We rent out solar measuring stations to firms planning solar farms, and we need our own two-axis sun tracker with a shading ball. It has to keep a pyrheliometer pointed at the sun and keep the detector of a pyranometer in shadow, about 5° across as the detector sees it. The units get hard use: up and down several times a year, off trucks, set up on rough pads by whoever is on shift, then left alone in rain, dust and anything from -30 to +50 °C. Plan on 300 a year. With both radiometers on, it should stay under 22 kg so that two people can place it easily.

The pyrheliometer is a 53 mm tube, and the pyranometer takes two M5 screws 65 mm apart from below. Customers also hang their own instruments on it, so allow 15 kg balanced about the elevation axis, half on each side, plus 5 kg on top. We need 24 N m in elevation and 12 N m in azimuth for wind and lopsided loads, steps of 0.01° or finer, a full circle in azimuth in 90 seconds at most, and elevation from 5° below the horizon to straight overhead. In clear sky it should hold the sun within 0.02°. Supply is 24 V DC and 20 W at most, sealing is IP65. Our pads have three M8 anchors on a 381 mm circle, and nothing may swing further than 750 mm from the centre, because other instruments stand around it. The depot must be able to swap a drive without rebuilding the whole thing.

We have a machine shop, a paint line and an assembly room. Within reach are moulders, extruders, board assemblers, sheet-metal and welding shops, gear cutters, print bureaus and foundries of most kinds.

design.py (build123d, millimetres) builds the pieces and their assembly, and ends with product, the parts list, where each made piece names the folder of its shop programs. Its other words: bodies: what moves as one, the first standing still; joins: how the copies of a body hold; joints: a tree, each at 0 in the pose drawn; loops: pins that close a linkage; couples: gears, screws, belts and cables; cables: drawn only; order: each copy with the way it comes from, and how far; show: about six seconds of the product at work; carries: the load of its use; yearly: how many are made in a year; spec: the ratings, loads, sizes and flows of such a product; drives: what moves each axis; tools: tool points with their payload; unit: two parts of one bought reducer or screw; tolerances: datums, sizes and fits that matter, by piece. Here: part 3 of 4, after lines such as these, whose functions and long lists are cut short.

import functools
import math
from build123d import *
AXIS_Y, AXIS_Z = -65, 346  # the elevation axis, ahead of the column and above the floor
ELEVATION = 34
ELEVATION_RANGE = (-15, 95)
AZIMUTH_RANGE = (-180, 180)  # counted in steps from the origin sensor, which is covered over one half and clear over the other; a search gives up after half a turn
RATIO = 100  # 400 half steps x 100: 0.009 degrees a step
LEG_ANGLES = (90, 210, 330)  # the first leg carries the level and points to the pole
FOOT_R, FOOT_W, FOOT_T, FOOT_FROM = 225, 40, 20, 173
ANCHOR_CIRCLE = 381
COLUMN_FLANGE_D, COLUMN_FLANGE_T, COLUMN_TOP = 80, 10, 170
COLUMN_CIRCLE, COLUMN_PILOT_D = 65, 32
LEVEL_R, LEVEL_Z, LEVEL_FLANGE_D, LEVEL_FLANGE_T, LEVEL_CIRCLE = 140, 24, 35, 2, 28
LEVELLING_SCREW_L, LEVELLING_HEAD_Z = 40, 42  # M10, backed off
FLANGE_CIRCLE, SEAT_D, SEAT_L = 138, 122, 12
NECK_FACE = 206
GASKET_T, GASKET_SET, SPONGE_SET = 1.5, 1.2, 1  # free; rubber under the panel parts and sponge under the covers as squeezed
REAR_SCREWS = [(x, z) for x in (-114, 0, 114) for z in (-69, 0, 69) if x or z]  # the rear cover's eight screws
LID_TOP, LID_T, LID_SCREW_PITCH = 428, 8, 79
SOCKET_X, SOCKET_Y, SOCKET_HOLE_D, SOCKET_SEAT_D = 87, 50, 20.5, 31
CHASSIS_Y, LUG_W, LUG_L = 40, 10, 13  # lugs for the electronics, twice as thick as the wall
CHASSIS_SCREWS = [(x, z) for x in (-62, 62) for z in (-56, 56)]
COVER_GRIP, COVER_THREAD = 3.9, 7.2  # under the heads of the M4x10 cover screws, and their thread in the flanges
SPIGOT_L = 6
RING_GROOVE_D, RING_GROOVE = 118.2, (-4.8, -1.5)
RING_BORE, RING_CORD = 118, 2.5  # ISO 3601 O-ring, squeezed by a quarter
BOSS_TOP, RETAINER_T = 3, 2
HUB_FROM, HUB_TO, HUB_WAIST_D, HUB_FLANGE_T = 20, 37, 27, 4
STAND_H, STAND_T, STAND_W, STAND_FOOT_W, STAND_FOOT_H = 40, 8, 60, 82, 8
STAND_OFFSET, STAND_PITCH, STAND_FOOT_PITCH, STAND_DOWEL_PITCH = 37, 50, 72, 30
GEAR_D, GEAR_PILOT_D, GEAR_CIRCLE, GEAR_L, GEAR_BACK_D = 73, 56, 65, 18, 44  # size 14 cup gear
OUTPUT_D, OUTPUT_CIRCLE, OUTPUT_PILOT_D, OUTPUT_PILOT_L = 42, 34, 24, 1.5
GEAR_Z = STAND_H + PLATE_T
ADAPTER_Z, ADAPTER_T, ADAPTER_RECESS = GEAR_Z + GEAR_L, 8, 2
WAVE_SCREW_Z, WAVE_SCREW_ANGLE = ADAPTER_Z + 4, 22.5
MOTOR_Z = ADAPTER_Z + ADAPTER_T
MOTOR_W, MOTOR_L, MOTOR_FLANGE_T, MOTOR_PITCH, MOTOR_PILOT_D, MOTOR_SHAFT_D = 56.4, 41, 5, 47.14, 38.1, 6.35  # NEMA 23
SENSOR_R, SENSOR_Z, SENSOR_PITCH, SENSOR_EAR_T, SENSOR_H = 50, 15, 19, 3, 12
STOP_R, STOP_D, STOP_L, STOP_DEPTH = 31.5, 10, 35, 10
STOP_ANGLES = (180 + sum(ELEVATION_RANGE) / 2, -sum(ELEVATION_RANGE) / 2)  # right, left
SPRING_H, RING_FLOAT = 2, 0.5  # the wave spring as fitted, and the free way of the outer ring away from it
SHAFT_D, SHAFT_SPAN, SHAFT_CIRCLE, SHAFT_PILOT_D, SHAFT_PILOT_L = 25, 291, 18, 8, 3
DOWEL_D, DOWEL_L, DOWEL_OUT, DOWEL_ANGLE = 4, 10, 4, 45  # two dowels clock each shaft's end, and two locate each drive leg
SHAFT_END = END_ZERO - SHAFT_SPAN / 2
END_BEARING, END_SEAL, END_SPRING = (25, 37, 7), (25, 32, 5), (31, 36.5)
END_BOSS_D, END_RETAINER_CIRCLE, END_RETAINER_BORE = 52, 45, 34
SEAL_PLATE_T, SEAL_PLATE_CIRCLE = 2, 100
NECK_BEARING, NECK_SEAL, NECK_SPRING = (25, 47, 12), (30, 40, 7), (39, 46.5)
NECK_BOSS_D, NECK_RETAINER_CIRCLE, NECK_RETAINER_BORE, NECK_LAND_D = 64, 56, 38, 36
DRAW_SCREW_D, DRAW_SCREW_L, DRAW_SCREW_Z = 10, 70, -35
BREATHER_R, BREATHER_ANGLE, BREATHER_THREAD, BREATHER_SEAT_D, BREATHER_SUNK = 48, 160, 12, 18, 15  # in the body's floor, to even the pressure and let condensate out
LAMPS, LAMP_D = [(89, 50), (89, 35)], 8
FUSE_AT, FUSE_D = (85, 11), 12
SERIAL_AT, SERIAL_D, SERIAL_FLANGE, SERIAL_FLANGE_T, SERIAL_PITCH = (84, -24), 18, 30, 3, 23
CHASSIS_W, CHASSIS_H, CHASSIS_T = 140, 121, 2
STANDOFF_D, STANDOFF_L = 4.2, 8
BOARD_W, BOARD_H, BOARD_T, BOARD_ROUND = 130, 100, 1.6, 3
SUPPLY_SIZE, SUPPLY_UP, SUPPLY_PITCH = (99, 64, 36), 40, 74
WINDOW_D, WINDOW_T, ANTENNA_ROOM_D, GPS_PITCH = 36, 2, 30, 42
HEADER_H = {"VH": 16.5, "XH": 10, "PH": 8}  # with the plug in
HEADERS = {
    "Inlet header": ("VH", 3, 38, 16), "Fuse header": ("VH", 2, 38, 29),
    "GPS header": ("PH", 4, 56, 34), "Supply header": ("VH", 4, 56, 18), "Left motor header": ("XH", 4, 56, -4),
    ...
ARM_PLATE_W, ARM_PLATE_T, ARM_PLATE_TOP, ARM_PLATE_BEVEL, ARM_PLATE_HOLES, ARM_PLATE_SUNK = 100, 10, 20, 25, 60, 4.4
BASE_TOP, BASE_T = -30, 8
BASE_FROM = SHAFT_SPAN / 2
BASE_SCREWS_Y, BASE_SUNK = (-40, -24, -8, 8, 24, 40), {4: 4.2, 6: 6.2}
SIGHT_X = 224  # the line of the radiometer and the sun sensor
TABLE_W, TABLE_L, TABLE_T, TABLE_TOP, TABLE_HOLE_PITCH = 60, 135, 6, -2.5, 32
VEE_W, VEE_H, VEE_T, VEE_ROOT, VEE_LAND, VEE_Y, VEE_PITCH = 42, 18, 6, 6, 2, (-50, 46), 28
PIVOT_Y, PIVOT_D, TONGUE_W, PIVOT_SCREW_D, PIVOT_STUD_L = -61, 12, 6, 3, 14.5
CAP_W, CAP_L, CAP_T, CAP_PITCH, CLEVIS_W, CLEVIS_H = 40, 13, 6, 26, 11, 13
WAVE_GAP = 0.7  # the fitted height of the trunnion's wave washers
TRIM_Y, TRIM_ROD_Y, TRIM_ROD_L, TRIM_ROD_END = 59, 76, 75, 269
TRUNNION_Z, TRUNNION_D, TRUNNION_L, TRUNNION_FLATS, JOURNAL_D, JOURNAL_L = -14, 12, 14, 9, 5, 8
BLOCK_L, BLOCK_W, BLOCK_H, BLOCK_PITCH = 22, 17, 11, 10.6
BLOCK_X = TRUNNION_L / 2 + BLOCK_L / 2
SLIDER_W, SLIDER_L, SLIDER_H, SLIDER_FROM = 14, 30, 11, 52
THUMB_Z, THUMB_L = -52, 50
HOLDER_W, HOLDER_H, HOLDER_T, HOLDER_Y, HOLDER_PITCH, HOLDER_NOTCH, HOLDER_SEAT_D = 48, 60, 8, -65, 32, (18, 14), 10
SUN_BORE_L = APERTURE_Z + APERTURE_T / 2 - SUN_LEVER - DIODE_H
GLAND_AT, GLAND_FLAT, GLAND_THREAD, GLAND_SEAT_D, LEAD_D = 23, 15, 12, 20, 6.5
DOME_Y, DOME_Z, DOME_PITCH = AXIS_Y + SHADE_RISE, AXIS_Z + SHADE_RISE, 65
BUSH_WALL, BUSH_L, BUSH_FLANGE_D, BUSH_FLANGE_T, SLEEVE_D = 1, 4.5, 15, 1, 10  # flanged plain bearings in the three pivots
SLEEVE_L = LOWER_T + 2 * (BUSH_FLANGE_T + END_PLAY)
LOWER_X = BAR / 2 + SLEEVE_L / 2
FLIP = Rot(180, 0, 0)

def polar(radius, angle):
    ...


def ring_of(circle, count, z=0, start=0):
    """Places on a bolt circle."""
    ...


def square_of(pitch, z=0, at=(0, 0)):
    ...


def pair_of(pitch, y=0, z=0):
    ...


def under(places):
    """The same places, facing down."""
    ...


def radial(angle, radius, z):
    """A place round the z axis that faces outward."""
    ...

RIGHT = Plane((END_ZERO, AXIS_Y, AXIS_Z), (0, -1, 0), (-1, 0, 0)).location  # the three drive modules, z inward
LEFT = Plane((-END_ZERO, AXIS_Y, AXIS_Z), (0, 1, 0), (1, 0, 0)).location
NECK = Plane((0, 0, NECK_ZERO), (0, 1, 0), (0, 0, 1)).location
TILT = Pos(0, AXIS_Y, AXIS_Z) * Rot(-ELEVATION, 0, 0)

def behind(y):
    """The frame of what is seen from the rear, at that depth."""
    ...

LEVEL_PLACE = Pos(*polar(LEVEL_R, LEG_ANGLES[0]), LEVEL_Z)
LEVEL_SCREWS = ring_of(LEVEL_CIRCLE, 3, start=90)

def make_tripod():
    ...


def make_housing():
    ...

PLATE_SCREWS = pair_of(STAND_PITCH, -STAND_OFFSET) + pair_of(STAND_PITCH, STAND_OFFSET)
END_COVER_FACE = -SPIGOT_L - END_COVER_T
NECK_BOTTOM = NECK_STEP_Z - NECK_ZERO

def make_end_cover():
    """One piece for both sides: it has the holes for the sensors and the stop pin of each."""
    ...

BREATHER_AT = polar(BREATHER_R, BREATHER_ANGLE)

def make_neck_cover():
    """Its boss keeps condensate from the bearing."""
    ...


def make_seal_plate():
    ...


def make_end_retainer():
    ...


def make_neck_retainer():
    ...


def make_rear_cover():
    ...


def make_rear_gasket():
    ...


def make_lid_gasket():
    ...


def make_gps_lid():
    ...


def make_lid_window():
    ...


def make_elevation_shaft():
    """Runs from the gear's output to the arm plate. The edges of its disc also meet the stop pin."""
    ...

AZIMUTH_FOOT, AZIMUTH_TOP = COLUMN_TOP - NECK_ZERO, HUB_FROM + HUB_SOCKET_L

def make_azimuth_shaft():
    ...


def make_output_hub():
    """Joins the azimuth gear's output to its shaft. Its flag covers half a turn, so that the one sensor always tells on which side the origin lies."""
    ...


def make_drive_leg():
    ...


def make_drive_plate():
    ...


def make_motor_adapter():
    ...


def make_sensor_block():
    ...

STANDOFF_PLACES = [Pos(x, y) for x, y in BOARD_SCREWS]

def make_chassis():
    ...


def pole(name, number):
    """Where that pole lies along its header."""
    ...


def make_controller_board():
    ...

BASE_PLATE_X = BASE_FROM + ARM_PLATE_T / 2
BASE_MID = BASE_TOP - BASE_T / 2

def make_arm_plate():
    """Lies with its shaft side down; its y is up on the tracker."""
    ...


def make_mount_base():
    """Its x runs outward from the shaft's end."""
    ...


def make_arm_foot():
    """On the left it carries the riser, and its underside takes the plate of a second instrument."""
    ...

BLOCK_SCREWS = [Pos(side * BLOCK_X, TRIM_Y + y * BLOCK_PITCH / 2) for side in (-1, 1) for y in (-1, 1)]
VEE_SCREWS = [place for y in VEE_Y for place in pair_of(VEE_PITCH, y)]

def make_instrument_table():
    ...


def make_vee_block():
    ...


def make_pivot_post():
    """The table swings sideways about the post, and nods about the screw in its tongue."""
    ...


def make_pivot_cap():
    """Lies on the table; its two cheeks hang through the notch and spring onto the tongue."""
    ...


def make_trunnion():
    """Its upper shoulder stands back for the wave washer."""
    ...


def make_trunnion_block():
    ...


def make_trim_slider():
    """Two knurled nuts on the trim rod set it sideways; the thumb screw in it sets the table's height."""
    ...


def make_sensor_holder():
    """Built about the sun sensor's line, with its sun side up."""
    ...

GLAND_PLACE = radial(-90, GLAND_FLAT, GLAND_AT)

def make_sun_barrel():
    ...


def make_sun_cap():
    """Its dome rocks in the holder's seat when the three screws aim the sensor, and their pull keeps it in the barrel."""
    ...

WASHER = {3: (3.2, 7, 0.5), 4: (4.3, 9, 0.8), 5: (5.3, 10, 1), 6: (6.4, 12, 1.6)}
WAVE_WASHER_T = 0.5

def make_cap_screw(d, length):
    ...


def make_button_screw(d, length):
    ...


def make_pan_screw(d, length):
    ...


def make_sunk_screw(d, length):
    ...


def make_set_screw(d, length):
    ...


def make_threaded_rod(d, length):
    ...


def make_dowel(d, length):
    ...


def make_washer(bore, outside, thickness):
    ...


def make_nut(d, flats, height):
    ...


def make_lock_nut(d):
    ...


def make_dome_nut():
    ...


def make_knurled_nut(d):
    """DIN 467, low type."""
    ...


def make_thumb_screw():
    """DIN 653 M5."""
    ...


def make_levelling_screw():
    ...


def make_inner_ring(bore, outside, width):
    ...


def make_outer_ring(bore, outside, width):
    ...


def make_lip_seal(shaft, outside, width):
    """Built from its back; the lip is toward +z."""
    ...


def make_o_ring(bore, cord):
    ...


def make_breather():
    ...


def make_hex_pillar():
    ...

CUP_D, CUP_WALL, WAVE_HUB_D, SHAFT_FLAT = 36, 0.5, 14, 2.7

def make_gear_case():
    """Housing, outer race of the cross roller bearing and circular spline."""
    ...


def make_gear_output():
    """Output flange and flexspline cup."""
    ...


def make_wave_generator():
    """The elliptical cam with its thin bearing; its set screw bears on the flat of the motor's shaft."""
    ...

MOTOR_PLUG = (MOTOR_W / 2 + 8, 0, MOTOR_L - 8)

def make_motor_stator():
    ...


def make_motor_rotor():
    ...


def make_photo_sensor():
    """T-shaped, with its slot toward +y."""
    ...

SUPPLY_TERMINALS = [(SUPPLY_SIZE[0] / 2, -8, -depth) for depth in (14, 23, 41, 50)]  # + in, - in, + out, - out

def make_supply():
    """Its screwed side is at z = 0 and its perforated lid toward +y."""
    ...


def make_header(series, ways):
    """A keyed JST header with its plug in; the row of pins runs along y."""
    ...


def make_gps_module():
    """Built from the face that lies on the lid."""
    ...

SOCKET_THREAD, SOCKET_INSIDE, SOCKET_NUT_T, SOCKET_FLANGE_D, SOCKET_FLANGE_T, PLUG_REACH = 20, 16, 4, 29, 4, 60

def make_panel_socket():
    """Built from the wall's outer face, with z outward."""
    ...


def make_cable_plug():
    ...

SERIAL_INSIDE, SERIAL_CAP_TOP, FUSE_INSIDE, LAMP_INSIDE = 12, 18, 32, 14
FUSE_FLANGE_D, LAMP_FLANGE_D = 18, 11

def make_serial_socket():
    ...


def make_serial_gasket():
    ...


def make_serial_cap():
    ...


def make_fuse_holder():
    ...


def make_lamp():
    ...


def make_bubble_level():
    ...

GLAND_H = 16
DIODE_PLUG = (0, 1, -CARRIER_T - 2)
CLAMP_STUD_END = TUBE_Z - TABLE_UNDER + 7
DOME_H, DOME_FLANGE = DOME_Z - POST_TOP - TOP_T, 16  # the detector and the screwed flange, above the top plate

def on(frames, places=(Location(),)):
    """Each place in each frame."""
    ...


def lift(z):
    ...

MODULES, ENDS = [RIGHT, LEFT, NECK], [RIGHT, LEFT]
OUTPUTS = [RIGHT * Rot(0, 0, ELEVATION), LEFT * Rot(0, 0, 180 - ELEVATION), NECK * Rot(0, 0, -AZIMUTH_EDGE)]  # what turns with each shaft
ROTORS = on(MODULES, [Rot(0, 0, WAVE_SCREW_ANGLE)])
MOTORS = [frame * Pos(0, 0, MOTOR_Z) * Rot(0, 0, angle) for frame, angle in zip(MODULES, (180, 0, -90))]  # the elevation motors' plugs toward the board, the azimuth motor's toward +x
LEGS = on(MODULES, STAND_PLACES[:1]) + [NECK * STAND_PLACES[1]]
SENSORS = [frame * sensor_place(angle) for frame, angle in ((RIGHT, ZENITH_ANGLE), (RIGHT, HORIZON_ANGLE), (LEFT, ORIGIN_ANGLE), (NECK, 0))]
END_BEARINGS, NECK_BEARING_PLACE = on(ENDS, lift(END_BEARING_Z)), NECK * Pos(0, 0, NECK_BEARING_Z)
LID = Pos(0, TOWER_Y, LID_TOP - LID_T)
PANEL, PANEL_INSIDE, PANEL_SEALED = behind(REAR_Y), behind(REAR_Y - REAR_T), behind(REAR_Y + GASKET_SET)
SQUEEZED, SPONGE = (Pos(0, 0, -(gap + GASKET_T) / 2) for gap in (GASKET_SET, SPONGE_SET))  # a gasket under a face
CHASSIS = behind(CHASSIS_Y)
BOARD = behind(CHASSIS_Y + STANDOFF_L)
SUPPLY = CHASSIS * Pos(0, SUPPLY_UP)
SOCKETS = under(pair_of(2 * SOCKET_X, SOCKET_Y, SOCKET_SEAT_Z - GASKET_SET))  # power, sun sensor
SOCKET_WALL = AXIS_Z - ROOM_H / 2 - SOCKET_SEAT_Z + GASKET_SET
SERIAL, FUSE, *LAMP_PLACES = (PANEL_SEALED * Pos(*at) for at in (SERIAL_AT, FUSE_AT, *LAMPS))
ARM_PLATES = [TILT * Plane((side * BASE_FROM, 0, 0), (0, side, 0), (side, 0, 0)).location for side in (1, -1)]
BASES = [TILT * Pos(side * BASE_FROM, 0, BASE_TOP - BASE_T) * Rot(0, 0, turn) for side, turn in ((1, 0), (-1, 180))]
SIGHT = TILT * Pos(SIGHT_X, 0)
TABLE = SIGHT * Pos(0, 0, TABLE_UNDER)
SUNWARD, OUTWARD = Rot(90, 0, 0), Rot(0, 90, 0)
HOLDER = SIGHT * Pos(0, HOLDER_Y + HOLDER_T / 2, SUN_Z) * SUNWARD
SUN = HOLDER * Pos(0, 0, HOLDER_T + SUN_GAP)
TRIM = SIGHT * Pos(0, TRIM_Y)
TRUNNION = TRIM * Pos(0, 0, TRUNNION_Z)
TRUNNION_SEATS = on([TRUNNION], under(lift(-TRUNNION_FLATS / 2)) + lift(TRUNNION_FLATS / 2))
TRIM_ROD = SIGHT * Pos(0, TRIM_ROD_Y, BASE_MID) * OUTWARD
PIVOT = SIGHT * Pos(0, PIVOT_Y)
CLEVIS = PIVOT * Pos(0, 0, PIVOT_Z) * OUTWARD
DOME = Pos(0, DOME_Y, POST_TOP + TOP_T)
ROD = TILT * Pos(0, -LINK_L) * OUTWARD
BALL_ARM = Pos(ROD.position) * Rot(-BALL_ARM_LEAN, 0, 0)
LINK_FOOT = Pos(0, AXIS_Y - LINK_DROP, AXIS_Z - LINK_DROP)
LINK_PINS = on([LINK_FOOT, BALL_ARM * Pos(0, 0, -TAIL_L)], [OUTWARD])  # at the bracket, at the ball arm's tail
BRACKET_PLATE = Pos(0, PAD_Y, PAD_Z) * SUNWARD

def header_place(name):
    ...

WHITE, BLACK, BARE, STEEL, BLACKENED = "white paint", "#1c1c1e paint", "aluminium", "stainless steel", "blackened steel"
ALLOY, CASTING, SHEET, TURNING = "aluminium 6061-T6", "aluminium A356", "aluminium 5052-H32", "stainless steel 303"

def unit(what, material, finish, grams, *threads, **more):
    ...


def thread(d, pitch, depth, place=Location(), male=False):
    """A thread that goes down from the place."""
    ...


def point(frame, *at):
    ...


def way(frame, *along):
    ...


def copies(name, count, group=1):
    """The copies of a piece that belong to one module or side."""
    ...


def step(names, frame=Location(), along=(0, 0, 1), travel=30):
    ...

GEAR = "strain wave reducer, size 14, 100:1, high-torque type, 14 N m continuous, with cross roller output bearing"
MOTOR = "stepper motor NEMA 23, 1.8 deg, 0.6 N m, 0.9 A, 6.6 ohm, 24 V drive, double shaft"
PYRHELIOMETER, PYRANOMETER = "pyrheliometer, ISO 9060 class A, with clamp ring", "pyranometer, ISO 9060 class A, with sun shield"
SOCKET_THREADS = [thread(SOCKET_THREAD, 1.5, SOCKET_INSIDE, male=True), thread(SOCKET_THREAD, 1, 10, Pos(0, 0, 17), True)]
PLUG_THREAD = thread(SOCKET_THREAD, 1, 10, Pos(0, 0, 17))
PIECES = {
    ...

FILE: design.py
    "Pillar": unit("precision hexagon pillar M4 x 40, length to 0.02, male and female", "stainless steel 303", STEEL, 13, thread(4, 0.7, 8, male=True), thread(4, 0.7, 10, Pos(0, 0, STAND_H))),
    "Gear case": unit(GEAR, "alloy steel 42CrMo4", "steel", 390, *(thread(4, 0.7, 8, place) for place in under(ring_of(GEAR_CIRCLE, 6, GEAR_Z)) + ring_of(GEAR_CIRCLE, 4, ADAPTER_Z))),
    "Gear output": unit(GEAR, "alloy steel 42CrMo4", "steel", 95, *(thread(3, 0.5, 7.5, place) for place in under(ring_of(OUTPUT_CIRCLE, 6, HUB_TO, 30)))),
    "Wave generator": unit(GEAR, "bearing steel 100Cr6", "steel", 35, thread(3, 0.5, 3.8, radial(0, WAVE_HUB_D / 2, WAVE_SCREW_Z))),
    "Motor stator": unit(MOTOR, "mild steel S235", BLACKENED, 350),
    "Motor rotor": unit(MOTOR, "mild steel S235", "steel", 120),
    "Photo sensor": unit("slotted photo sensor, T-shaped, 5 mm slot, 5 to 24 V, 12 mA, with plug", "PC", "black plastic", 3),
    "Supply": unit("isolated DC-DC converter, 18 to 75 V in, 24 V 1.1 A out, 25 W, perforated case", SHEET, BARE, 280, *(thread(3, 0.5, 4.8, place) for place in pair_of(SUPPLY_PITCH))),
    "GPS module": unit("GPS receiver module with patch antenna, 5 V 30 mA", "FR4", "#c9b48a plastic", 16),
    **{name: unit(f"JST {series} {ways}-way keyed header with its plug", "PA6 V0", "white plastic", 1) for name, (series, ways, *_) in HEADERS.items()},
    "Power socket": unit("circular panel socket, 3 poles, 10 A, IP67", "PA6-GF30 V0", "black plastic", 14, *SOCKET_THREADS),
    "Sensor socket": unit("circular panel socket, 6 poles, IP67", "PA6-GF30 V0", "black plastic", 14, *SOCKET_THREADS),
    "Power plug": unit("circular cable plug, 3 poles, 10 A, IP67, with cable clamp", "PA6-GF30 V0", "black plastic", 30, PLUG_THREAD),
    "Sensor plug": unit("circular cable plug, 6 poles, IP67, with cable clamp", "PA6-GF30 V0", "black plastic", 30, PLUG_THREAD),
    "Socket nut": unit("panel nut M20 x 1.5", "PA6-GF30", "black plastic", 2, thread(SOCKET_THREAD, 1.5, SOCKET_NUT_T, FLIP)),
    "Serial socket": unit("flanged circular socket, 4 poles, IP67, for RS-232", "PA6-GF30 V0", "black plastic", 15, thread(20, 1, 8, Pos(0, 0, 14), True)),
    "Serial cap": unit("screw cap for the circular socket, with bead chain", "PA6-GF30", "black plastic", 6, thread(20, 1, 8, Pos(0, 0, 14))),
    "Fuse holder": unit("panel fuse holder IP67 with fuse 5 x 20, 2 A", "PBT-GF30 V0", "black plastic", 8, thread(FUSE_D, 1, 14, male=True)),
    "Fuse nut": unit("panel nut M12 x 1", "PA6-GF30", "black plastic", 1, thread(FUSE_D, 1, 3, FLIP)),
    "GPS lamp": unit("panel LED indicator M8, green, 2 V 10 mA, IP67", "PC", "#3f9f78 plastic", 3, thread(LAMP_D, 0.75, 10, male=True)),
    "Power lamp": unit("panel LED indicator M8, amber, 2 V 10 mA, IP67", "PC", "#c98a3c plastic", 3, thread(LAMP_D, 0.75, 10, male=True)),
    "Lamp nut": unit("panel nut M8 x 0.75", "brass C360", "steel", 1, thread(LAMP_D, 0.75, 2.5, FLIP)),
    **{f"{part} gasket": unit(f"flat panel gasket, supplied with the {what}", "rubber EPDM", "black rubber", grams)
       for part, what, grams in (("Socket", "socket", 0.6), ("Serial", "flanged socket", 1), ("Fuse", "fuse holder", 0.3), ("Lamp", "lamp", 0.1))},
    "Bubble level": unit("circular bubble level 22 with flange", "stainless steel 304", STEEL, 25),
    "Trim wheel": unit("knurled nut M4, low type", TURNING, STEEL, 6, thread(4, 0.7, 4, FLIP)),
    "Clamp nut": unit("knurled nut M4, low type", TURNING, STEEL, 6, thread(4, 0.7, 4, FLIP)),
    "Thumb lock nut": unit("knurled nut M5, low type", TURNING, STEEL, 11, thread(5, 0.8, 5, FLIP)),
    "Thumb screw": unit(f"knurled thumb screw M5 x {THUMB_L}, flat type", TURNING, STEEL, 17, thread(5, 0.8, THUMB_L, male=True)),
    "Gland": unit("cable gland M12 x 1.5 for 6.5 mm cable, IP68", "stainless steel 303", STEEL, 16, thread(GLAND_THREAD, 1.5, 5, male=True)),
    "Sun glass": unit("neutral density filter glass 5 x 1, 10% transmission", "glass", "black plastic", 0.1),
    "Sun window": unit("glass window 15 x 1", "glass", "clear", 0.4),
    "Photodiode": unit("four-quadrant photodiode, common anode, active circle 7, on its carrier with a keyed 6-way plug", "FR4", "black plastic", 3),
    "Pivot bush": unit("flanged plain bearing 8 x 10 x 5.5, bore D11 as pressed in", "acetal (POM)", "black plastic", 0.4),
    "Link bush": unit("flanged plain bearing 10 x 12 x 5.5, bore D11 as pressed in", "acetal (POM)", "black plastic", 0.5),
    "Pyrheliometer body": unit(PYRHELIOMETER, ALLOY, BARE, 490),
    "Pyrheliometer front": unit(PYRHELIOMETER, ALLOY, "#0a8fd0 paint", 35),
    "Pyrheliometer window": unit(PYRHELIOMETER, "glass", "black plastic", 1),
    "Pyrheliometer screw": unit(PYRHELIOMETER, TURNING, BLACKENED, 0.5),
    "Pyrheliometer hood": unit(PYRHELIOMETER, ALLOY, BARE, 25, inside="#3d7f96 paint"),
    "Pyrheliometer clamp": unit(PYRHELIOMETER, TURNING, STEEL, 45, thread(4, 0.7, 16, radial(-90, CLAMP_STUD_END, 0), True)),
    "Pyranometer body": unit(PYRANOMETER, ALLOY, BARE, 300, *(thread(5, 0.8, 13, place) for place in under(pair_of(DOME_PITCH, z=DOME_FLANGE - 4)))),
    "Pyranometer shield": unit(PYRANOMETER, "ASA", "white plastic", 45),
    "Pyranometer ring": unit(PYRANOMETER, ALLOY, "#0a8fd0 paint", 10),
    "Pyranometer dome": unit(PYRANOMETER, "glass", "clear", 5),
}

# ---------------------------------------------------------------- order of assembly
BELOW, SIDE, OTHER_SIDE = (0, 0, -1), (1, 0, 0), (-1, 0, 0)


def shaft_group(k, shaft, along):
    return {"group": f"shaft {k}", "steps": [{"put": [shaft]}, step(copies("Shaft dowel", 2, k), MODULES[k - 1], along, 10)]}


def gear_group(k, output):
    """Plate, gearhead, what is screwed to its output, adapter and motor."""
    frame = MODULES[k - 1]
    return {"group": f"gear {k}", "steps": [
        {"put": [f"Drive plate-{k}"]},
        step([f"Gear case-{k}", f"Gear output-{k}", f"Wave generator-{k}"], frame), step(copies("Gear screw", 6, k), frame, BELOW),
        step(output, frame, BELOW), step(copies("Hub screw", 6, k), frame, BELOW, 80),
        step(f"Motor adapter-{k}", frame), step(copies("Adapter screw", 4, k), frame),
        step([f"Motor stator-{k}", f"Motor rotor-{k}"], frame), step(copies("Motor screw", 4, k), frame, travel=55),
        step(f"Wave set screw-{k}", ROTORS[k - 1], SIDE, 40)]}


def drive_on_cover(k, legs, sensors, *to_shaft):
    """What follows the bearing on each cover."""
    frame = MODULES[k - 1]
    return [
        step(copies("Retainer screw", 4, k), frame), step([name for n in legs for name in copies("Leg dowel", 2, n)], frame),
        step([f"Drive leg-{n}" for n in legs], frame), step([name for n in legs for name in copies("Leg screw", 2, n)], frame, travel=55),
        step(f"@gear {k}", frame, travel=80), *to_shaft, step(copies("Plate screw", 4, k), frame),
        *(part for n in sensors for part in (step(f"Sensor block-{n}", SENSORS[n - 1], (0, -1, 0)), step(f"Photo sensor-{n}", SENSORS[n - 1], (0, -1, 0)),
                                             step(copies("Sensor screw", 2, n), frame, travel=35))),
        step(f"Cover O-ring-{k}", frame, travel=130)]


def elevation_group(k, sensors):
    frame = MODULES[k - 1]
    return {"group": f"drive {k}", "steps": [
        {"put": [f"End cover-{k}"]}, step(f"Stop pin-{k}", frame), step(copies("Pillar", 2, k), frame),
        step(f"End spring-{k}", frame, travel=50), step([f"End bearing inner-{k}", f"End bearing outer-{k}"], frame, travel=50), step(f"End retainer-{k}", frame, travel=50),
        *drive_on_cover(k, [k], sensors), step(f"End seal-{k}", frame, BELOW)]}


ORDER = [
    {"put": ["Tripod-1"]}, step(copies("Levelling screw", 3), travel=45), step("Bubble level-1"), step(copies("Level screw", 3)),
    shaft_group(1, "Elevation shaft-1", BELOW), shaft_group(2, "Elevation shaft-2", BELOW), shaft_group(3, "Azimuth shaft-1", (0, 0, 1)),
    gear_group(1, "@shaft 1"), gear_group(2, "@shaft 2"), gear_group(3, "Output hub-1"), elevation_group(1, [1, 2]), elevation_group(2, [3]),
    {"group": "drive 3", "steps": [
        {"put": ["Neck cover-1"]}, step(["Neck seal-1", "Breather-1"], along=BELOW), step("Seal plate-1", along=BELOW), step(copies("Seal plate screw", 4), along=BELOW),
        step("@shaft 3", along=BELOW, travel=75), step(["Neck bearing inner-1", "Neck bearing outer-1"], travel=40), step("Neck spring-1"), step("Neck retainer-1"),
        *drive_on_cover(3, [3, 4], [4], step("Draw screw-1", along=BELOW, travel=85))]},
    {"group": "lid", "steps": [{"put": ["GPS lid-1"]}, step("Lid window-1"), step("GPS module-1", along=BELOW), step(copies("GPS screw", 2), along=BELOW)]},
    {"group": "board", "steps": [{"put": ["Controller board-1"]}, step([f"{name}-1" for name in HEADERS], BOARD)]},
    # The converter is wired to its plug while the chassis is still on the bench.
    {"group": "electronics", "steps": [
        {"put": ["Chassis-1"]}, step(copies("Standoff", 4), CHASSIS, BELOW), step("Supply-1", CHASSIS, BELOW), step(copies("Supply screw", 2), CHASSIS),
        step("@board", CHASSIS), step(copies("Board screw", 4), CHASSIS)]},
    {"group": "panel", "steps": [
        {"put": ["Rear cover-1"]}, step([*copies("Lamp gasket", 2), "Fuse gasket-1", "Serial gasket-1"], PANEL),
        step(["GPS lamp-1", "Power lamp-1", "Fuse holder-1", "Serial socket-1"], PANEL, travel=40),
        step([*copies("Lamp nut", 2), "Fuse nut-1"], PANEL, BELOW, 35), step(copies("Serial screw", 4), PANEL), step("Serial cap-1", PANEL)]},
    {"group": "body", "steps": [
        {"put": ["Housing-1"]}, step(copies("Socket gasket", 2), along=BELOW), step(["Power socket-1", "Sensor socket-1"], along=BELOW), step(copies("Socket nut", 2), travel=15),
        step("@drive 3", along=BELOW, travel=135), step(copies("Neck cover screw", 6), along=BELOW),
        step("@drive 1", RIGHT, BELOW, 135), step(copies("End cover screw", 4, 1), RIGHT, BELOW),
        step("@drive 2", LEFT, BELOW, 135), step(copies("End cover screw", 4, 2), LEFT, BELOW),
        step("Lid gasket-1"), step(copies("Lid shim", 4)), step("@lid"), step(copies("Lid screw", 4)),
        step("@electronics", PANEL, travel=120), step(copies("Chassis screw", 4), PANEL, travel=60),
        step("Rear gasket-1", PANEL), step(copies("Rear shim", 8), PANEL), step("@panel", PANEL, travel=40), step(copies("Rear screw", 8), PANEL)]},
    step("@body"), *({"put": [name], "path": [[0, 0, -20], [*point(place)[:2], 0]]} for name, place in zip(copies("Column screw", 4), ring_of(2 * COLUMN_CIRCLE, 4))),

    {"group": "sun cap", "steps": [{"put": ["Sun cap-1"]}, step("Sun O-ring-1", SUN)]},
    {"group": "sun sensor", "steps": [
        {"put": ["Sun barrel-1"]}, step("Sun glass-1", SUN), step("Sun window-1", SUN), step("Photodiode-1", SUN, BELOW, 45), step(copies("Diode screw", 2), SUN, BELOW, 45),
        step("Gland-1", SUN * GLAND_PLACE), step("@sun cap", SUN, BELOW)]},
    {"group": "holder", "steps": [{"put": ["Sensor holder-1"]}, step("@sun sensor", SUN), step(copies("Aiming washer", 3), SUN, BELOW), step(copies("Aiming screw", 3), SUN, BELOW)]},
    {"group": "mount", "steps": [
        {"put": ["Mount base-1"]}, step("Arm plate-1", TILT), step(copies("Base screw", 6, 1), TILT, BELOW),
        step("Pivot post-1", TILT), step("Post washer-1", TILT, BELOW), step("Post nut-1", TILT, BELOW),
        step("@holder", TILT, BELOW), step(copies("Holder screw", 2), TILT),
        step("Trim slider-1", TILT), step(copies("Trim wheel", 2), TILT), step("Trim rod-1", along=SIDE, travel=80),
        step("Thumb lock nut-1", TILT, BELOW), step("Thumb screw-1", TILT, BELOW, 55), step("Trunnion nut-1", TILT), step("Trunnion washer-1", TILT)]},
    step("@mount", along=SIDE), step(copies("Shaft screw", 4, 1), along=SIDE),
    {"group": "foot", "steps": [{"put": ["Arm foot-1"]}, step("Arm plate-2", TILT), step(copies("Base screw", 6, 2), TILT, BELOW)]},
    step("@foot", along=OTHER_SIDE), step(copies("Shaft screw", 4, 2), along=OTHER_SIDE),
    {"group": "trunnion", "steps": [{"put": ["Trunnion-1"]}, step("Trunnion spring-1", along=SIDE), step("Trunnion block-1", along=OTHER_SIDE), step("Trunnion block-2", along=SIDE)]},
    {"group": "table", "steps": [
        {"put": ["Instrument table-1"]}, step(copies("Vee block", 2), TILT), step(copies("Vee screw", 4), TILT, BELOW),
        step("@trunnion", TILT, BELOW), step(copies("Block screw", 4), TILT, BELOW), step("Pivot cap-1", TILT), step(copies("Pivot cap screw", 2), TILT)]},
    step("@table", TILT), step("Trunnion spring-2", TILT), step("Trunnion nut-2", TILT), step("Clevis nut-1", TILT, (0, -1, 0)), step("Clevis screw-1", along=SIDE, travel=45),
    step("Top plate-1"), step(copies("Top plate screw", 4)),

    step("Bracket plate-1", BRACKET_PLATE), step(copies("Pad screw", 2), BRACKET_PLATE), step("Bracket arm-1", along=SIDE), step(copies("Bracket screw", 2), along=SIDE),

    {"group": "ball arm", "steps": [
        {"put": ["Ball arm-1"]}, step("Pivot bush-1", along=SIDE), step("Pivot bush-2", along=OTHER_SIDE), step("Tail plug-1", BALL_ARM, BELOW, 65),
        step("Ball stem-1", BALL_ARM, travel=50), step(copies("Stem screw", 3), along=OTHER_SIDE),
        step("Ball nut-1", BALL_ARM), step("Shade ball-1", BALL_ARM)]},
    {"group": "frame", "steps": [
        {"put": ["Cross rod-1"]}, step("@ball arm", along=SIDE, travel=185), step("Rod collar-1", along=SIDE, travel=165), step("Rod collar-2", along=OTHER_SIDE, travel=165),
        step(copies("Collar screw", 2), ROD, SIDE),
        *(step(f"{name}-{k}", along=side) for k, side in ((1, SIDE), (2, OTHER_SIDE)) for name in ("Rod ring", "Drive arm", "Rod washer", "Rod screw")),
        step(copies("Upper weight", 2), TILT), step(copies("Lower weight", 2), TILT, BELOW), step(copies("Weight screw", 4), TILT, travel=60)]},
    step(copies("Arm riser", 2), TILT), step("@frame", TILT), step(copies("Arm screw", 4), TILT, BELOW, 40),
    {"group": "lower link", "steps": [
        {"put": ["Lower link-1"]}, step(["Link bush-1", "Link bush-3"], along=SIDE), step(["Link bush-2", "Link bush-4"], along=OTHER_SIDE), step(copies("Pivot sleeve", 2), along=SIDE)]},
    step("@lower link", BALL_ARM, (0, -1, 0)), step("Bracket washer-1", along=SIDE),
    step("Bracket pivot screw-1", along=SIDE, travel=40), step("Pivot washer-1", along=OTHER_SIDE), step("Pivot nut-1", along=OTHER_SIDE),
    step("Pivot washer-2", along=SIDE), step("Tail pivot screw-1", along=SIDE),

    step([f"Pyrheliometer {part}-1" for part in ("body", "front", "window", "hood", "clamp")] + copies("Pyrheliometer screw", 3), TILT, travel=40), step("Clamp nut-1", TILT, BELOW),
    step([f"Pyranometer {part}-1" for part in ("body", "shield", "ring", "dome")]), step(copies("Pyranometer screw", 2), along=BELOW),
    step(["Power plug-1", "Sensor plug-1"], along=BELOW),
]


# ---------------------------------------------------------------- what moves as one
def fitted(steps):
    """Every copy that these steps put in."""
    return [name for item in steps for name in (fitted(item["steps"]) if "group" in item else item["put"]) if not name.startswith("@")]


def group(*names):
    return fitted([item for item in ORDER if item.get("group") in names])


def with_shaft(k):
    return [*group(f"shaft {k}"), f"Gear output-{k}", *copies("Hub screw", 6, k)]


BODIES = {
    "base": [*fitted(ORDER[:4]), *copies("Column screw", 4), *with_shaft(3), "Neck bearing inner-1", "Output hub-1", "Draw screw-1"],
    "arms": [*with_shaft(1), *with_shaft(2), *copies("End bearing inner", 2), *copies("Shaft screw", 8),
             *group("sun cap", "sun sensor", "holder", "mount", "foot", "trunnion", "table", "frame"), "Trunnion spring-2", "Trunnion nut-2", "Clevis screw-1", "Clevis nut-1",
             *copies("Arm riser", 2), *copies("Arm screw", 4), *(name for name in fitted(ORDER) if name.startswith("Pyrheliometer")), "Clamp nut-1"],
    "ball arm": [*group("ball arm"), "Pivot sleeve-2", "Pivot washer-2", "Tail pivot screw-1"],
    "lower link": [name for name in group("lower link") if "sleeve" not in name],
    **{f"{side} rotor": [f"Motor rotor-{k}", f"Wave generator-{k}", f"Wave set screw-{k}"] for k, side in enumerate(("right", "left", "azimuth"), 1)},
}
BODIES["body"] = [name for name in fitted(ORDER) if not any(name in members for members in BODIES.values())]

# ---------------------------------------------------------------- cables
def cable(d, finish, *corners):
    """A lead inside the body: straight runs between the corners, and bends of a little over three diameters."""
    corners = [Vector(corner) for corner in corners]
    runs = [(b - a).normalized() for a, b in zip(corners, corners[1:])]
    stations = [(corners[0], runs[0])]
    for corner, before, after in zip(corners[1:], runs, runs[1:]):
        reach = 3.3 * d * math.tan(math.radians(before.get_angle(after) / 2))
        stations += [(corner - before * reach, before), (corner + after * reach, after)]
    stations.append((corners[-1], runs[-1]))
    return {"d": d, "finish": finish, "through": [["body", [round(v, 2) for v in at], [round(v, 4) for v in along]] for at, along in stations]}


def from_header(name, rise, out, pin=0):
    """The plug's top, the corner behind it, and the corner beside the chassis."""
    x, y, z = point(header_place(name), 0, pin, HEADER_H[HEADERS[name][0]])
    return (x, y, z), (x, y + rise, z), (out, y + rise, z)


def to_header(name, number, run):
    return into(header_place(name), (0, pole(name, number), HEADER_H[HEADERS[name][0]]), (0, 0, 1), run)


def into(frame, at, along, run):
    """The last corner and the end of a lead that comes in against the given way."""
    end = Vector(point(frame, *at))
    return end + Vector(way(frame, *along)) * run, end


def to_motor(k, run):
    return into(MOTORS[k - 1], MOTOR_PLUG, (1, 0, 0), run)


def to_sensor(k, run):
    return into(SENSORS[k - 1], (0, 0, SENSOR_Z + SENSOR_H), (0, 0, 1), run)


def to_terminal(k, run):
    return into(SUPPLY, SUPPLY_TERMINALS[k], (1, 0, 0), run)


def from_inlet(x, y, run):
    return reversed(into(SOCKETS[0], (x, y, -SOCKET_INSIDE), (0, 0, -1), run))


def to_panel(at, inside, run):
    return into(PANEL_SEALED, (*at, -inside), (0, 0, -1), run)


RED, BLUE, GREEN, GREY = "red plastic", "blue plastic", "green plastic", "grey plastic"
GLAND = SUN * GLAND_PLACE
# The sun sensor's lead hangs in a loop under the mount, passes over the elevation shaft and hangs in a second loop under its plug.
SUN_LEAD = [["arms", point(GLAND, 0, 0, -5), way(GLAND, 0, 0, 1)], ["arms", point(GLAND, 0, 0, GLAND_H + 4), way(GLAND, 0, 0, 1)],
            ["arms", [192, -186, 250], [-0.8, 0.6, 0]], ["arms", [150, -144, 296], [-0.3, 0.45, 0.85]], ["arms", [140, -104, 344], [0, 0.75, 0.65]],
            ["arms", [140, AXIS_Y, AXIS_Z + 19], [0, 1, 0]], ["body", [140, -16, 326], [0, 0.55, -0.85]], ["body", [135, 24, 205], [-0.1, 0.22, -0.97]],
            ["body", [129, 36, 134], [-0.05, 0.05, -1]], ["body", [107, 43, 111], [-1, 0.3, 0]], ["body", [85, 50, 134], [0, 0, 1]],
            ["body", point(SOCKETS[1], 0, 0, PLUG_REACH), [0, 0, 1]]]
CAP_CHAIN = [["body", point(SERIAL, 0, 0, SERIAL_CAP_TOP), [0, 1, -0.3]], ["body", point(SERIAL, 0, -14, SERIAL_CAP_TOP + 8), [0, 0, -1]],
             ["body", point(SERIAL, 8, -36, SERIAL_CAP_TOP + 1), [-0.7, -0.7, 0]], ["body", point(SERIAL, SERIAL_PITCH / 2 + 4, -24, 9), [0, -0.1, 1]],
             ["body", point(SERIAL, SERIAL_PITCH / 2, -SERIAL_PITCH / 2 - 1, 6.6), [0.5, -0.1, 1]]]

SUN_CORES = [["arms", point(GLAND, 0, 0, -5), way(GLAND, 0, 0, -1)], ["arms", point(SUN * Pos(0, 0, SUN_BORE_L), *DIODE_PLUG), way(SUN, 0, 1, 0)]]

# Rails
#   inlet   21 to 32 V DC, 0.95 A at most: Power socket, Inlet header, Fuse header and 2 A fuse, surge clamp and reverse diode on the board,
#           Supply header, converter (0.75 mm2)
#   earth   the Power socket's third pole, under a chassis screw in a bare thread of the housing; its ring terminal is not drawn
#   24 V    converter, 1.1 A: Supply header; the three stepper drivers and the 5 V regulator (0.75 mm2)
#   5 V     regulator on the board, 1 A: processor, clock, RS-232, amplifiers, GPS
# Loads
#   right and left motor    drivers A1 and A2, stepped together once each has found its origin, 0.45 A a phase: 4 x 0.25 mm2 from their headers
#   azimuth motor           driver A3, likewise; half a second after its last step each driver holds with about half the current
#   zenith, horizon         limit inputs, which inhibit steps in their direction; the horizon is the right origin
#   left, azimuth origin    origin inputs
#   sun sensor              four amplifiers and a 16-bit converter: 6 cores through the Sensor socket and the outside lead
#   GPS, serial socket      the two UARTs: 4 cores, and 3 cores with a screen
#   lamps                   one processor output and the 5 V rail: 2 cores each
# Every lead from the housing, the drives, the converter and the rear cover is plugged into the face of the board.
# The leads to the rear cover lie in loops, so that it can be drawn off far enough to unplug them.
# The tracker has no brake, encoder or stop button: the power plug isolates it. The radiometers' leads belong to the user's logger.
# The 10 m supply cable, which hangs slack enough for a full turn, is not drawn beyond its plug
CABLES = [
    cable(1.8, RED, *from_inlet(-4, 0, 38), (-68, 77, 333), (-38, 77, 333), *to_header("Inlet header", 1, 11)),
    cable(1.8, BLUE, *from_inlet(0, 5, 35), (-68, 77, 329), (-30, 77, 329), (-30, 77, 354), *to_header("Inlet header", 3, 11)),
    cable(1.8, GREEN, *from_inlet(4, -3, 11), (-74, 44, 307), (-74, 44, 290), (-65.5, 44, 290)),
    cable(1.8, RED, *reversed(to_panel(FUSE_AT, FUSE_INSIDE, 12)), (-85, 48, 371), (-82, 81, 371), (-66, 81, 371), (-58, 81, 398), (24, 81, 398), (24, 81, 373),
          *to_header("Fuse header", 1, 15)),
    cable(1.8, RED, *reversed(into(FUSE, (FUSE_D / 2 - 1, 0, -24), (1, 0, 0), 8)), (-98, 68, 371), (-80, 77, 374), (-66, 77, 375), (-56, 77, 401), (28, 77, 401), (28, 77, 377),
          *to_header("Fuse header", 2, 11)),
    *(cable(1.8, colour, *from_header("Supply header", 7, -74, pole("Supply header", number)), *to_terminal(terminal, 24.5))
      for number, terminal, colour in ((4, 0, RED), (3, 1, BLUE), (2, 2, RED), (1, 3, BLUE))),
    cable(4, GREY, *from_header("Right motor header", 14, 84), (84, 8, 358), *to_motor(1, 37)),
    cable(4, GREY, *from_header("Left motor header", 14, -84), (-84, 8, 342), *to_motor(2, 37)),
    cable(4, GREY, *from_header("Azimuth motor header", 14, 84), (84, 30, 343), *to_motor(3, 48)),
    cable(2.5, GREY, *from_header("Zenith header", 10, 78), (78, 5, 371), (62, -25, 388), (62, -85, 392), (62, -113, 368), *to_sensor(1, 31)),
    cable(2.5, GREY, *from_header("Horizon header", 10, 82), (82, 10, 381), (82, -20, 396), *to_sensor(2, 11.5)),
    cable(2.5, GREY, *from_header("Left origin header", 9, -75), (-75, -10, 311), (-82, -14, 396), *to_sensor(3, 11.5)),
    cable(2.5, GREY, *from_header("Azimuth origin header", 12, 0)[:2], (40, 70, 291), (16, 54, 291), *to_sensor(4, 33)),
    cable(3, GREY, *from_header("Sun sensor header", 14, SOCKET_X), *into(SOCKETS[1], (0, 0, -SOCKET_INSIDE), (0, 0, -1), 20)),
    cable(3, GREY, *from_header("GPS header", 10.5, -77), (-77, 44, 380), (-77, 20, 397), (-50, -55, 398), *into(LID, (0, 0, -6.6), (0, 0, -1), 15)),
    cable(3, GREY, *from_header("Serial header", 10.5, 10), (10, 68, 303), (-66, 68, 303), *to_panel(SERIAL_AT, SERIAL_INSIDE, 12)),
    cable(2, GREY, *from_header("GPS lamp header", 12.4, 20), (20, 70, 404), (-70, 70, 404), *to_panel(LAMPS[0], LAMP_INSIDE, 9)),
    cable(2, GREY, *from_header("Power lamp header", 23.4, 15), (15, 67.5, 385), (-76, 67.5, 385), *to_panel(LAMPS[1], LAMP_INSIDE, 10)),
    {"d": LEAD_D, "finish": "black rubber", "through": SUN_LEAD},
    {"d": 2.5, "finish": GREY, "through": SUN_CORES},
    {"d": 2.4, "finish": STEEL, "through": CAP_CHAIN},
]

RAISE, SPIN = [-1, 0, 0], [0, 0, 1]
DRIVE = {"rated": 12, "peak": 18, "speed": 6, "brake": False}  # 0.3 N m at 0.45 A, times 100, at 60%

product = {
    "name": "Two-axis sun tracker with shading ball",
    "yearly": 300,
    "pieces": PIECES,
    "bodies": BODIES,
    "joins": [
        ["Neck seal-1", "Neck cover-1", "press"], ["End seal-1", "End cover-1", "press"], ["End seal-2", "End cover-2", "press"],
        *([f"Stop pin-{k}", f"End cover-{k}", "press"] for k in (1, 2)), *([f"End bearing inner-{k}", f"Elevation shaft-{k}", "press"] for k in (1, 2)),
        ["Neck bearing inner-1", "Azimuth shaft-1", "press"], *([name, "Cross rod-1", "press"] for name in copies("Rod ring", 2)),
        *([name, shaft, "press"] for k, shaft in enumerate(("Elevation shaft-1", "Elevation shaft-2", "Azimuth shaft-1"), 1) for name in copies("Shaft dowel", 2, k)),
        *([name, cover, "press"] for k, cover in enumerate(("End cover-1", "End cover-2", "Neck cover-1", "Neck cover-1"), 1) for name in copies("Leg dowel", 2, k)),
        *([name, "Chassis-1", "press"] for name in copies("Standoff", 4)), *([f"{name}-1", "Controller board-1", "solder"] for name in HEADERS),
        *([name, "Ball arm-1", "press"] for name in copies("Pivot bush", 2)), *([name, "Lower link-1", "press"] for name in copies("Link bush", 4)),
        ["Lid window-1", "GPS lid-1", "glue"], *([f"{name}-1", "Sun barrel-1", "glue"] for name in ("Sun glass", "Sun window")), ["Pivot cap-1", "Pivot post-1", "clamp"],
    ],
    "joints": [
        {"name": "azimuth", "type": "hinge", "on": "base", "moves": "body", "at": [0, 0, NECK_FACE], "axis": SPIN, "range": list(AZIMUTH_RANGE)},
        {"name": "elevation", "type": "hinge", "on": "body", "moves": "arms", "at": point(TILT), "axis": RAISE, "range": [limit - ELEVATION for limit in ELEVATION_RANGE]},
        {"name": "ball arm pivot", "type": "hinge", "on": "arms", "moves": "ball arm", "at": point(ROD), "axis": RAISE},
        {"name": "lower link pivot", "type": "hinge", "on": "body", "moves": "lower link", "at": point(LINK_FOOT, LOWER_X, 0, 0), "axis": RAISE},
        *({"name": f"{side} motor", "type": "hinge", "on": "body", "moves": f"{side} rotor", "at": point(frame, 0, 0, MOTOR_Z), "axis": axis}
          for side, frame, axis in zip(("right", "left", "azimuth"), MODULES, (RAISE, RAISE, SPIN))),
    ],
    "loops": [{"between": ["lower link", "ball arm"], "at": point(LINK_PINS[1], 0, 0, LOWER_X), "axis": RAISE}],
    # The azimuth gear's output stands still with the tripod, so its rotor turns the same way as the body.
    "couples": [{"follows": f"{side} motor", "drive": joint, "ratio": ratio, "between": [f"Wave generator-{k}", f"Gear output-{k}"], "unit": True}
                for k, (side, joint, ratio) in enumerate((("right", "elevation", -RATIO), ("left", "elevation", -RATIO), ("azimuth", "azimuth", RATIO)), 1)],
    "drives": [{"joint": joint, "by": [f"Motor stator-{k}", f"Motor rotor-{k}"], **DRIVE} for k, joint in enumerate(("elevation", "elevation", "azimuth"), 1)],
    # The rated 15 kg is balanced about the elevation axis, half on each side, in the line of that side's instrument; 5 kg more may stand on the top plate.
    "tools": [{"on": "Instrument table-1", "at": point(TILT, SIGHT_X, 0, 0), "payload_kg": 7.5}, {"on": "Arm foot-1", "at": point(TILT, -SIGHT_X, 0, 0), "payload_kg": 7.5},
              {"on": "Top plate-1", "at": point(DOME), "payload_kg": 5}],
    "carries": [{"on": ["Instrument table-1", "Arm foot-1"], "newtons": 147}, {"on": ["Top plate-1"], "newtons": 49}],
    "tolerances": {"Pivot sleeve": {"features": [{"at": [SLEEVE_D / 2, 0, SLEEVE_L / 2], "size": "h8"}]}},  # it runs in the link's bushes
    "cables": CABLES,
    "order": ORDER,
    "show": [{"move": {"azimuth": 100, "elevation": -34}, "seconds": 1.5}, {"move": {"azimuth": 55, "elevation": 10}, "seconds": 1},
             {"move": {"azimuth": 0, "elevation": 45}, "seconds": 1}, {"move": {"azimuth": -55, "elevation": 10}, "seconds": 1},
             {"move": {"azimuth": -100, "elevation": -34}, "seconds": 1}, {"move": {"azimuth": 0, "elevation": 0}, "seconds": 1.5}],
    "spec": {"grams": 20300, "volts": 24, "watts": 20, "ip": 65, "mates": [["Tripod-1", f"PCD {ANCHOR_CIRCLE}"]],
             "loads": [{"joint": "elevation", "newton_metres": 24}, {"joint": "azimuth", "newton_metres": 12}]},
}

if __name__ == "__main__":
    def put(piece, places):
        return [place * piece for place in places]

    def header(name):
        return header_place(name) * make_header(*HEADERS[name][:2])

    assembly = Compound(children=[
        Location() * make_tripod(),  # Tripod-1
        *put(make_levelling_screw(), ring_of(2 * FOOT_R, 3, LEVELLING_HEAD_Z, LEG_ANGLES[0])),  # Levelling screw
        LEVEL_PLACE * make_bubble_level(),  # Bubble level-1
        *put(make_pan_screw(2.5, 8), on([LEVEL_PLACE * Pos(0, 0, LEVEL_FLANGE_T)], LEVEL_SCREWS)),  # Level screw
        *put(make_cap_screw(6, 18), under(ring_of(COLUMN_CIRCLE, 4, COLUMN_TOP - COLUMN_FLANGE_T))),  # Column screw

        Location() * make_housing(),  # Housing-1
        *put(make_end_cover(), ENDS),  # End cover
        NECK * make_neck_cover(),  # Neck cover-1
        *put(make_o_ring(RING_BORE, RING_CORD), on(MODULES, lift(sum(RING_GROOVE) / 2))),  # Cover O-ring
        *put(make_cap_screw(4, 10), on(ENDS, under(ring_of(FLANGE_CIRCLE, 4, -SPIGOT_L - COVER_GRIP)))),  # End cover screw
        *put(make_cap_screw(4, 10), on([NECK], under(ring_of(FLANGE_CIRCLE, 6, -SPIGOT_L - COVER_GRIP, 30)))),  # Neck cover screw

        OUTPUTS[2] * make_azimuth_shaft(),  # Azimuth shaft-1
        NECK * Pos(0, 0, NECK_BOTTOM + NECK_SEAL[2]) * FLIP * make_lip_seal(*NECK_SEAL),  # Neck seal-1
        NECK * Pos(*BREATHER_AT, NECK_BOTTOM + BREATHER_SUNK) * FLIP * make_breather(),  # Breather-1
        NECK * Pos(0, 0, NECK_BOTTOM - SEAL_PLATE_T) * make_seal_plate(),  # Seal plate-1
        *put(make_cap_screw(4, 10), on([NECK], under(ring_of(SEAL_PLATE_CIRCLE, 4, NECK_BOTTOM - SEAL_PLATE_T)))),  # Seal plate screw
        NECK_BEARING_PLACE * make_inner_ring(*NECK_BEARING),  # Neck bearing inner-1
        NECK_BEARING_PLACE * make_outer_ring(*NECK_BEARING),  # Neck bearing outer-1
        NECK * Pos(0, 0, BOSS_TOP - SPRING_H) * make_washer(*NECK_SPRING, SPRING_H),  # Neck spring-1
        NECK * Pos(0, 0, BOSS_TOP) * make_neck_retainer(),  # Neck retainer-1
        OUTPUTS[2] * make_output_hub(),  # Output hub-1
        NECK * Pos(0, 0, DRAW_SCREW_Z) * FLIP * make_cap_screw(DRAW_SCREW_D, DRAW_SCREW_L),  # Draw screw-1

        *put(make_elevation_shaft(), OUTPUTS[:2]),  # Elevation shaft
        *put(make_lip_seal(*END_SEAL), on(ENDS, under(lift(END_COVER_FACE + END_SEAL[2])))),  # End seal
        *put(make_washer(*END_SPRING, SPRING_H), on(END_BEARINGS, lift(-SPRING_H))),  # End spring
        *put(make_inner_ring(*END_BEARING), END_BEARINGS),  # End bearing inner
        *put(make_outer_ring(*END_BEARING), END_BEARINGS),  # End bearing outer
        *put(make_end_retainer(), on(ENDS, lift(BOSS_TOP))),  # End retainer
        *put(make_dowel(DOWEL_D, DOWEL_L), on(OUTPUTS[:2], ring_of(SHAFT_CIRCLE, 2, SHAFT_END - DOWEL_OUT, DOWEL_ANGLE))
             + on(OUTPUTS[2:], under(ring_of(SHAFT_CIRCLE, 2, AZIMUTH_TOP + DOWEL_OUT)))),  # Shaft dowel
        *put(make_dowel(STOP_D, STOP_L), [frame * Pos(*polar(STOP_R, angle), -STOP_DEPTH) for frame, angle in zip(ENDS, STOP_ANGLES)]),  # Stop pin
        *put(make_button_screw(3, 8), on(ENDS, ring_of(END_RETAINER_CIRCLE, 4, BOSS_TOP + RETAINER_T, 45))
             + on([NECK], ring_of(NECK_RETAINER_CIRCLE, 4, BOSS_TOP + RETAINER_T, 45))),  # Retainer screw

        *put(make_cap_screw(3, 10), on(OUTPUTS, under(ring_of(OUTPUT_CIRCLE, 6, HUB_TO - HUB_FLANGE_T, 30)))),  # Hub screw
        *put(make_dowel(DOWEL_D, DOWEL_L), on(LEGS, under(pair_of(STAND_DOWEL_PITCH, z=DOWEL_OUT)))),  # Leg dowel
        *put(make_drive_leg(), LEGS),  # Drive leg
        *put(make_cap_screw(4, 16), on(LEGS, pair_of(STAND_FOOT_PITCH, z=STAND_FOOT_H))),  # Leg screw
        *put(make_hex_pillar(), on(ENDS, PLATE_SCREWS[2:])),  # Pillar
        *put(make_drive_plate(), on(MODULES, lift(STAND_H))),  # Drive plate
        *put(make_cap_screw(4, 14), on(on(MODULES, lift(GEAR_Z)), PLATE_SCREWS)),  # Plate screw
        *put(make_gear_case(), MODULES),  # Gear case
        *put(make_gear_output(), OUTPUTS),  # Gear output
        *put(make_wave_generator(), ROTORS),  # Wave generator
        *put(make_set_screw(3, 4), on(ROTORS, [radial(0, SHAFT_FLAT + 4, WAVE_SCREW_Z)])),  # Wave set screw
        *put(make_cap_screw(4, 12), on(MODULES, under(ring_of(GEAR_CIRCLE, 6, STAND_H)))),  # Gear screw
        *put(make_motor_adapter(), on(MODULES, lift(ADAPTER_Z))),  # Motor adapter
        *put(make_cap_screw(4, 14), on(MODULES, ring_of(GEAR_CIRCLE, 4, MOTOR_Z))),  # Adapter screw
        *put(make_motor_stator(), MOTORS),  # Motor stator
        *put(make_motor_rotor(), on(ROTORS, lift(MOTOR_Z))),  # Motor rotor
        *put(make_cap_screw(4, 12), on(MOTORS, square_of(MOTOR_PITCH, MOTOR_FLANGE_T))),  # Motor screw
        *put(make_sensor_block(), SENSORS),  # Sensor block
        *put(make_photo_sensor(), on(SENSORS, lift(SENSOR_Z))),  # Photo sensor
        *put(make_cap_screw(3, 25), on(SENSORS, pair_of(SENSOR_PITCH, z=SENSOR_Z + SENSOR_EAR_T))),  # Sensor screw

        LID * SPONGE * make_lid_gasket(),  # Lid gasket-1
        *put(make_washer(3, 6, SPONGE_SET), on([LID], under(square_of(LID_SCREW_PITCH)))),  # Lid shim
        LID * make_gps_lid(),  # GPS lid-1
        LID * Pos(0, 0, LID_T - WINDOW_T) * make_lid_window(),  # Lid window-1
        LID * make_gps_module(),  # GPS module-1
        *put(make_pan_screw(2, 6), on([LID], under(pair_of(GPS_PITCH, z=-1.6)))),  # GPS screw
        *put(make_sunk_screw(3, 16), on([LID], square_of(LID_SCREW_PITCH, LID_T))),  # Lid screw

        CHASSIS * make_chassis(),  # Chassis-1
        *put(make_washer(3, STANDOFF_D, STANDOFF_L), on([CHASSIS], STANDOFF_PLACES)),  # Standoff
        *put(make_cap_screw(4, 10), on([behind(CHASSIS_Y + CHASSIS_T)], [Pos(*at) for at in CHASSIS_SCREWS])),  # Chassis screw
        SUPPLY * make_supply(),  # Supply-1
        *put(make_pan_screw(3, 6), on([SUPPLY], pair_of(SUPPLY_PITCH, z=CHASSIS_T))),  # Supply screw
        BOARD * make_controller_board(),  # Controller board-1
        *put(make_pan_screw(3, 6), on([BOARD * Pos(0, 0, BOARD_T)], STANDOFF_PLACES)),  # Board screw
        header("Inlet header"),  # Inlet header-1
        header("Fuse header"),  # Fuse header-1
        header("GPS header"),  # GPS header-1
        header("Supply header"),  # Supply header-1
        header("Left motor header"),  # Left motor header-1
        header("Serial header"),  # Serial header-1
        header("Left origin header"),  # Left origin header-1
        header("GPS lamp header"),  # GPS lamp header-1
        header("Power lamp header"),  # Power lamp header-1
        header("Zenith header"),  # Zenith header-1
        header("Horizon header"),  # Horizon header-1
        header("Right motor header"),  # Right motor header-1
        header("Azimuth motor header"),  # Azimuth motor header-1
        header("Sun sensor header"),  # Sun sensor header-1
        header("Azimuth origin header"),  # Azimuth origin header-1
        SOCKETS[0] * make_panel_socket(),  # Power socket-1
        SOCKETS[1] * make_panel_socket(),  # Sensor socket-1
        *put(make_washer(SOCKET_THREAD, SOCKET_FLANGE_D, GASKET_T), on(SOCKETS, [SQUEEZED])),  # Socket gasket
        *put(make_nut(SOCKET_THREAD, 26, SOCKET_NUT_T), on(SOCKETS, under(lift(-SOCKET_WALL)))),  # Socket nut
        SOCKETS[0] * make_cable_plug(),  # Power plug-1
        SOCKETS[1] * make_cable_plug(),  # Sensor plug-1

        PANEL_INSIDE * SPONGE * make_rear_gasket(),  # Rear gasket-1
        *put(make_washer(4, 8, SPONGE_SET), on([PANEL_INSIDE], under([Pos(*at) for at in REAR_SCREWS]))),  # Rear shim
        PANEL_INSIDE * make_rear_cover(),  # Rear cover-1
        *put(make_cap_screw(4, 12), on([PANEL], [Pos(*at) for at in REAR_SCREWS])),  # Rear screw
        LAMP_PLACES[0] * make_lamp(),  # GPS lamp-1
        LAMP_PLACES[1] * make_lamp(),  # Power lamp-1
        *put(make_nut(LAMP_D, 10, 2.5), on([PANEL_INSIDE], under([Pos(*at) for at in LAMPS]))),  # Lamp nut
        FUSE * make_fuse_holder(),  # Fuse holder-1
        PANEL_INSIDE * Pos(*FUSE_AT) * FLIP * make_nut(FUSE_D, 15, 3),  # Fuse nut-1
        *put(make_washer(LAMP_D, LAMP_FLANGE_D, GASKET_T), on(LAMP_PLACES, [SQUEEZED])),  # Lamp gasket
        FUSE * SQUEEZED * make_washer(FUSE_D, FUSE_FLANGE_D, GASKET_T),  # Fuse gasket-1
        SERIAL * SQUEEZED * make_serial_gasket(),  # Serial gasket-1
        SERIAL * make_serial_socket(),  # Serial socket-1
        SERIAL * make_serial_cap(),  # Serial cap-1
        *put(make_pan_screw(3, 8), on([SERIAL], square_of(SERIAL_PITCH, SERIAL_FLANGE_T))),  # Serial screw

        *put(make_arm_plate(), ARM_PLATES),  # Arm plate
        *put(make_cap_screw(4, 12), on(ARM_PLATES, ring_of(SHAFT_CIRCLE, 4, ARM_PLATE_T - ARM_PLATE_SUNK))),  # Shaft screw
        BASES[0] * make_mount_base(),  # Mount base-1
        BASES[1] * make_arm_foot(),  # Arm foot-1
        *put(make_cap_screw(4, 12), on(BASES, under([Pos(BASE_PLATE_X - BASE_FROM, y, BASE_SUNK[4]) for y in BASE_SCREWS_Y]))),  # Base screw
        PIVOT * Pos(0, 0, BASE_TOP) * make_pivot_post(),  # Pivot post-1
        PIVOT * Pos(0, 0, BASE_TOP - BASE_T) * FLIP * make_washer(*WASHER[6][:2], WAVE_WASHER_T),  # Post washer-1
        PIVOT * Pos(0, 0, BASE_TOP - BASE_T - WAVE_WASHER_T) * FLIP * make_dome_nut(),  # Post nut-1
        CLEVIS * Pos(0, 0, CLEVIS_W / 2) * make_cap_screw(PIVOT_SCREW_D, 16),  # Clevis screw-1
        CLEVIS * Pos(0, 0, -CLEVIS_W / 2) * FLIP * Rot(0, 0, 90) * make_lock_nut(PIVOT_SCREW_D),  # Clevis nut-1
        PIVOT * Pos(0, 0, TABLE_TOP) * make_pivot_cap(),  # Pivot cap-1
        *put(make_sunk_screw(3, 12), on([PIVOT], pair_of(CAP_PITCH, z=TABLE_TOP + CAP_T))),  # Pivot cap screw
        TABLE * make_instrument_table(),  # Instrument table-1
        *put(make_vee_block(), [TABLE * Pos(0, y, TABLE_T) for y in VEE_Y]),  # Vee block
        *put(make_sunk_screw(3, 12), on([TABLE], under(VEE_SCREWS))),  # Vee screw
        TRUNNION * OUTWARD * make_trunnion(),  # Trunnion-1
        *put(make_trunnion_block(), on([TRIM], pair_of(2 * BLOCK_X, z=TRUNNION_Z))),  # Trunnion block
        *put(make_cap_screw(3, 16), on([TABLE * Pos(0, 0, -BLOCK_H)], under(BLOCK_SCREWS))),  # Block screw
        TRIM * Pos(0, 0, BASE_MID) * make_trim_slider(),  # Trim slider-1
        TRIM_ROD * Pos(0, 0, TRIM_ROD_END - SIGHT_X) * make_threaded_rod(4, TRIM_ROD_L),  # Trim rod-1
        *put(make_knurled_nut(4), on([TRIM_ROD], lift(SLIDER_W / 2) + under(lift(-SLIDER_W / 2)))),  # Trim wheel

        TRIM * Pos(0, 0, THUMB_Z) * FLIP * make_thumb_screw(),  # Thumb screw-1
        TRIM * Pos(0, 0, BASE_MID - SLIDER_H / 2) * FLIP * make_knurled_nut(5),  # Thumb lock nut-1
        TRUNNION_SEATS[0] * make_washer(*WASHER[5]),  # Trunnion washer-1
        *put(make_washer(*WASHER[5][:2], WAVE_WASHER_T), [TRUNNION * OUTWARD * Pos(0, 0, TRUNNION_L / 2 - WAVE_GAP), TRUNNION_SEATS[1]]),  # Trunnion spring
        *put(make_lock_nut(5), [seat * Pos(0, 0, gap) for seat, gap in zip(TRUNNION_SEATS, (WASHER[5][2], WAVE_GAP))]),  # Trunnion nut

        HOLDER * make_sensor_holder(),  # Sensor holder-1
        *put(make_cap_screw(4, 12), on([SIGHT], pair_of(HOLDER_PITCH, HOLDER_Y, BASE_TOP - BASE_SUNK[4]))),  # Holder screw
        SUN * make_sun_barrel(),  # Sun barrel-1
        SUN * make_sun_cap(),  # Sun cap-1
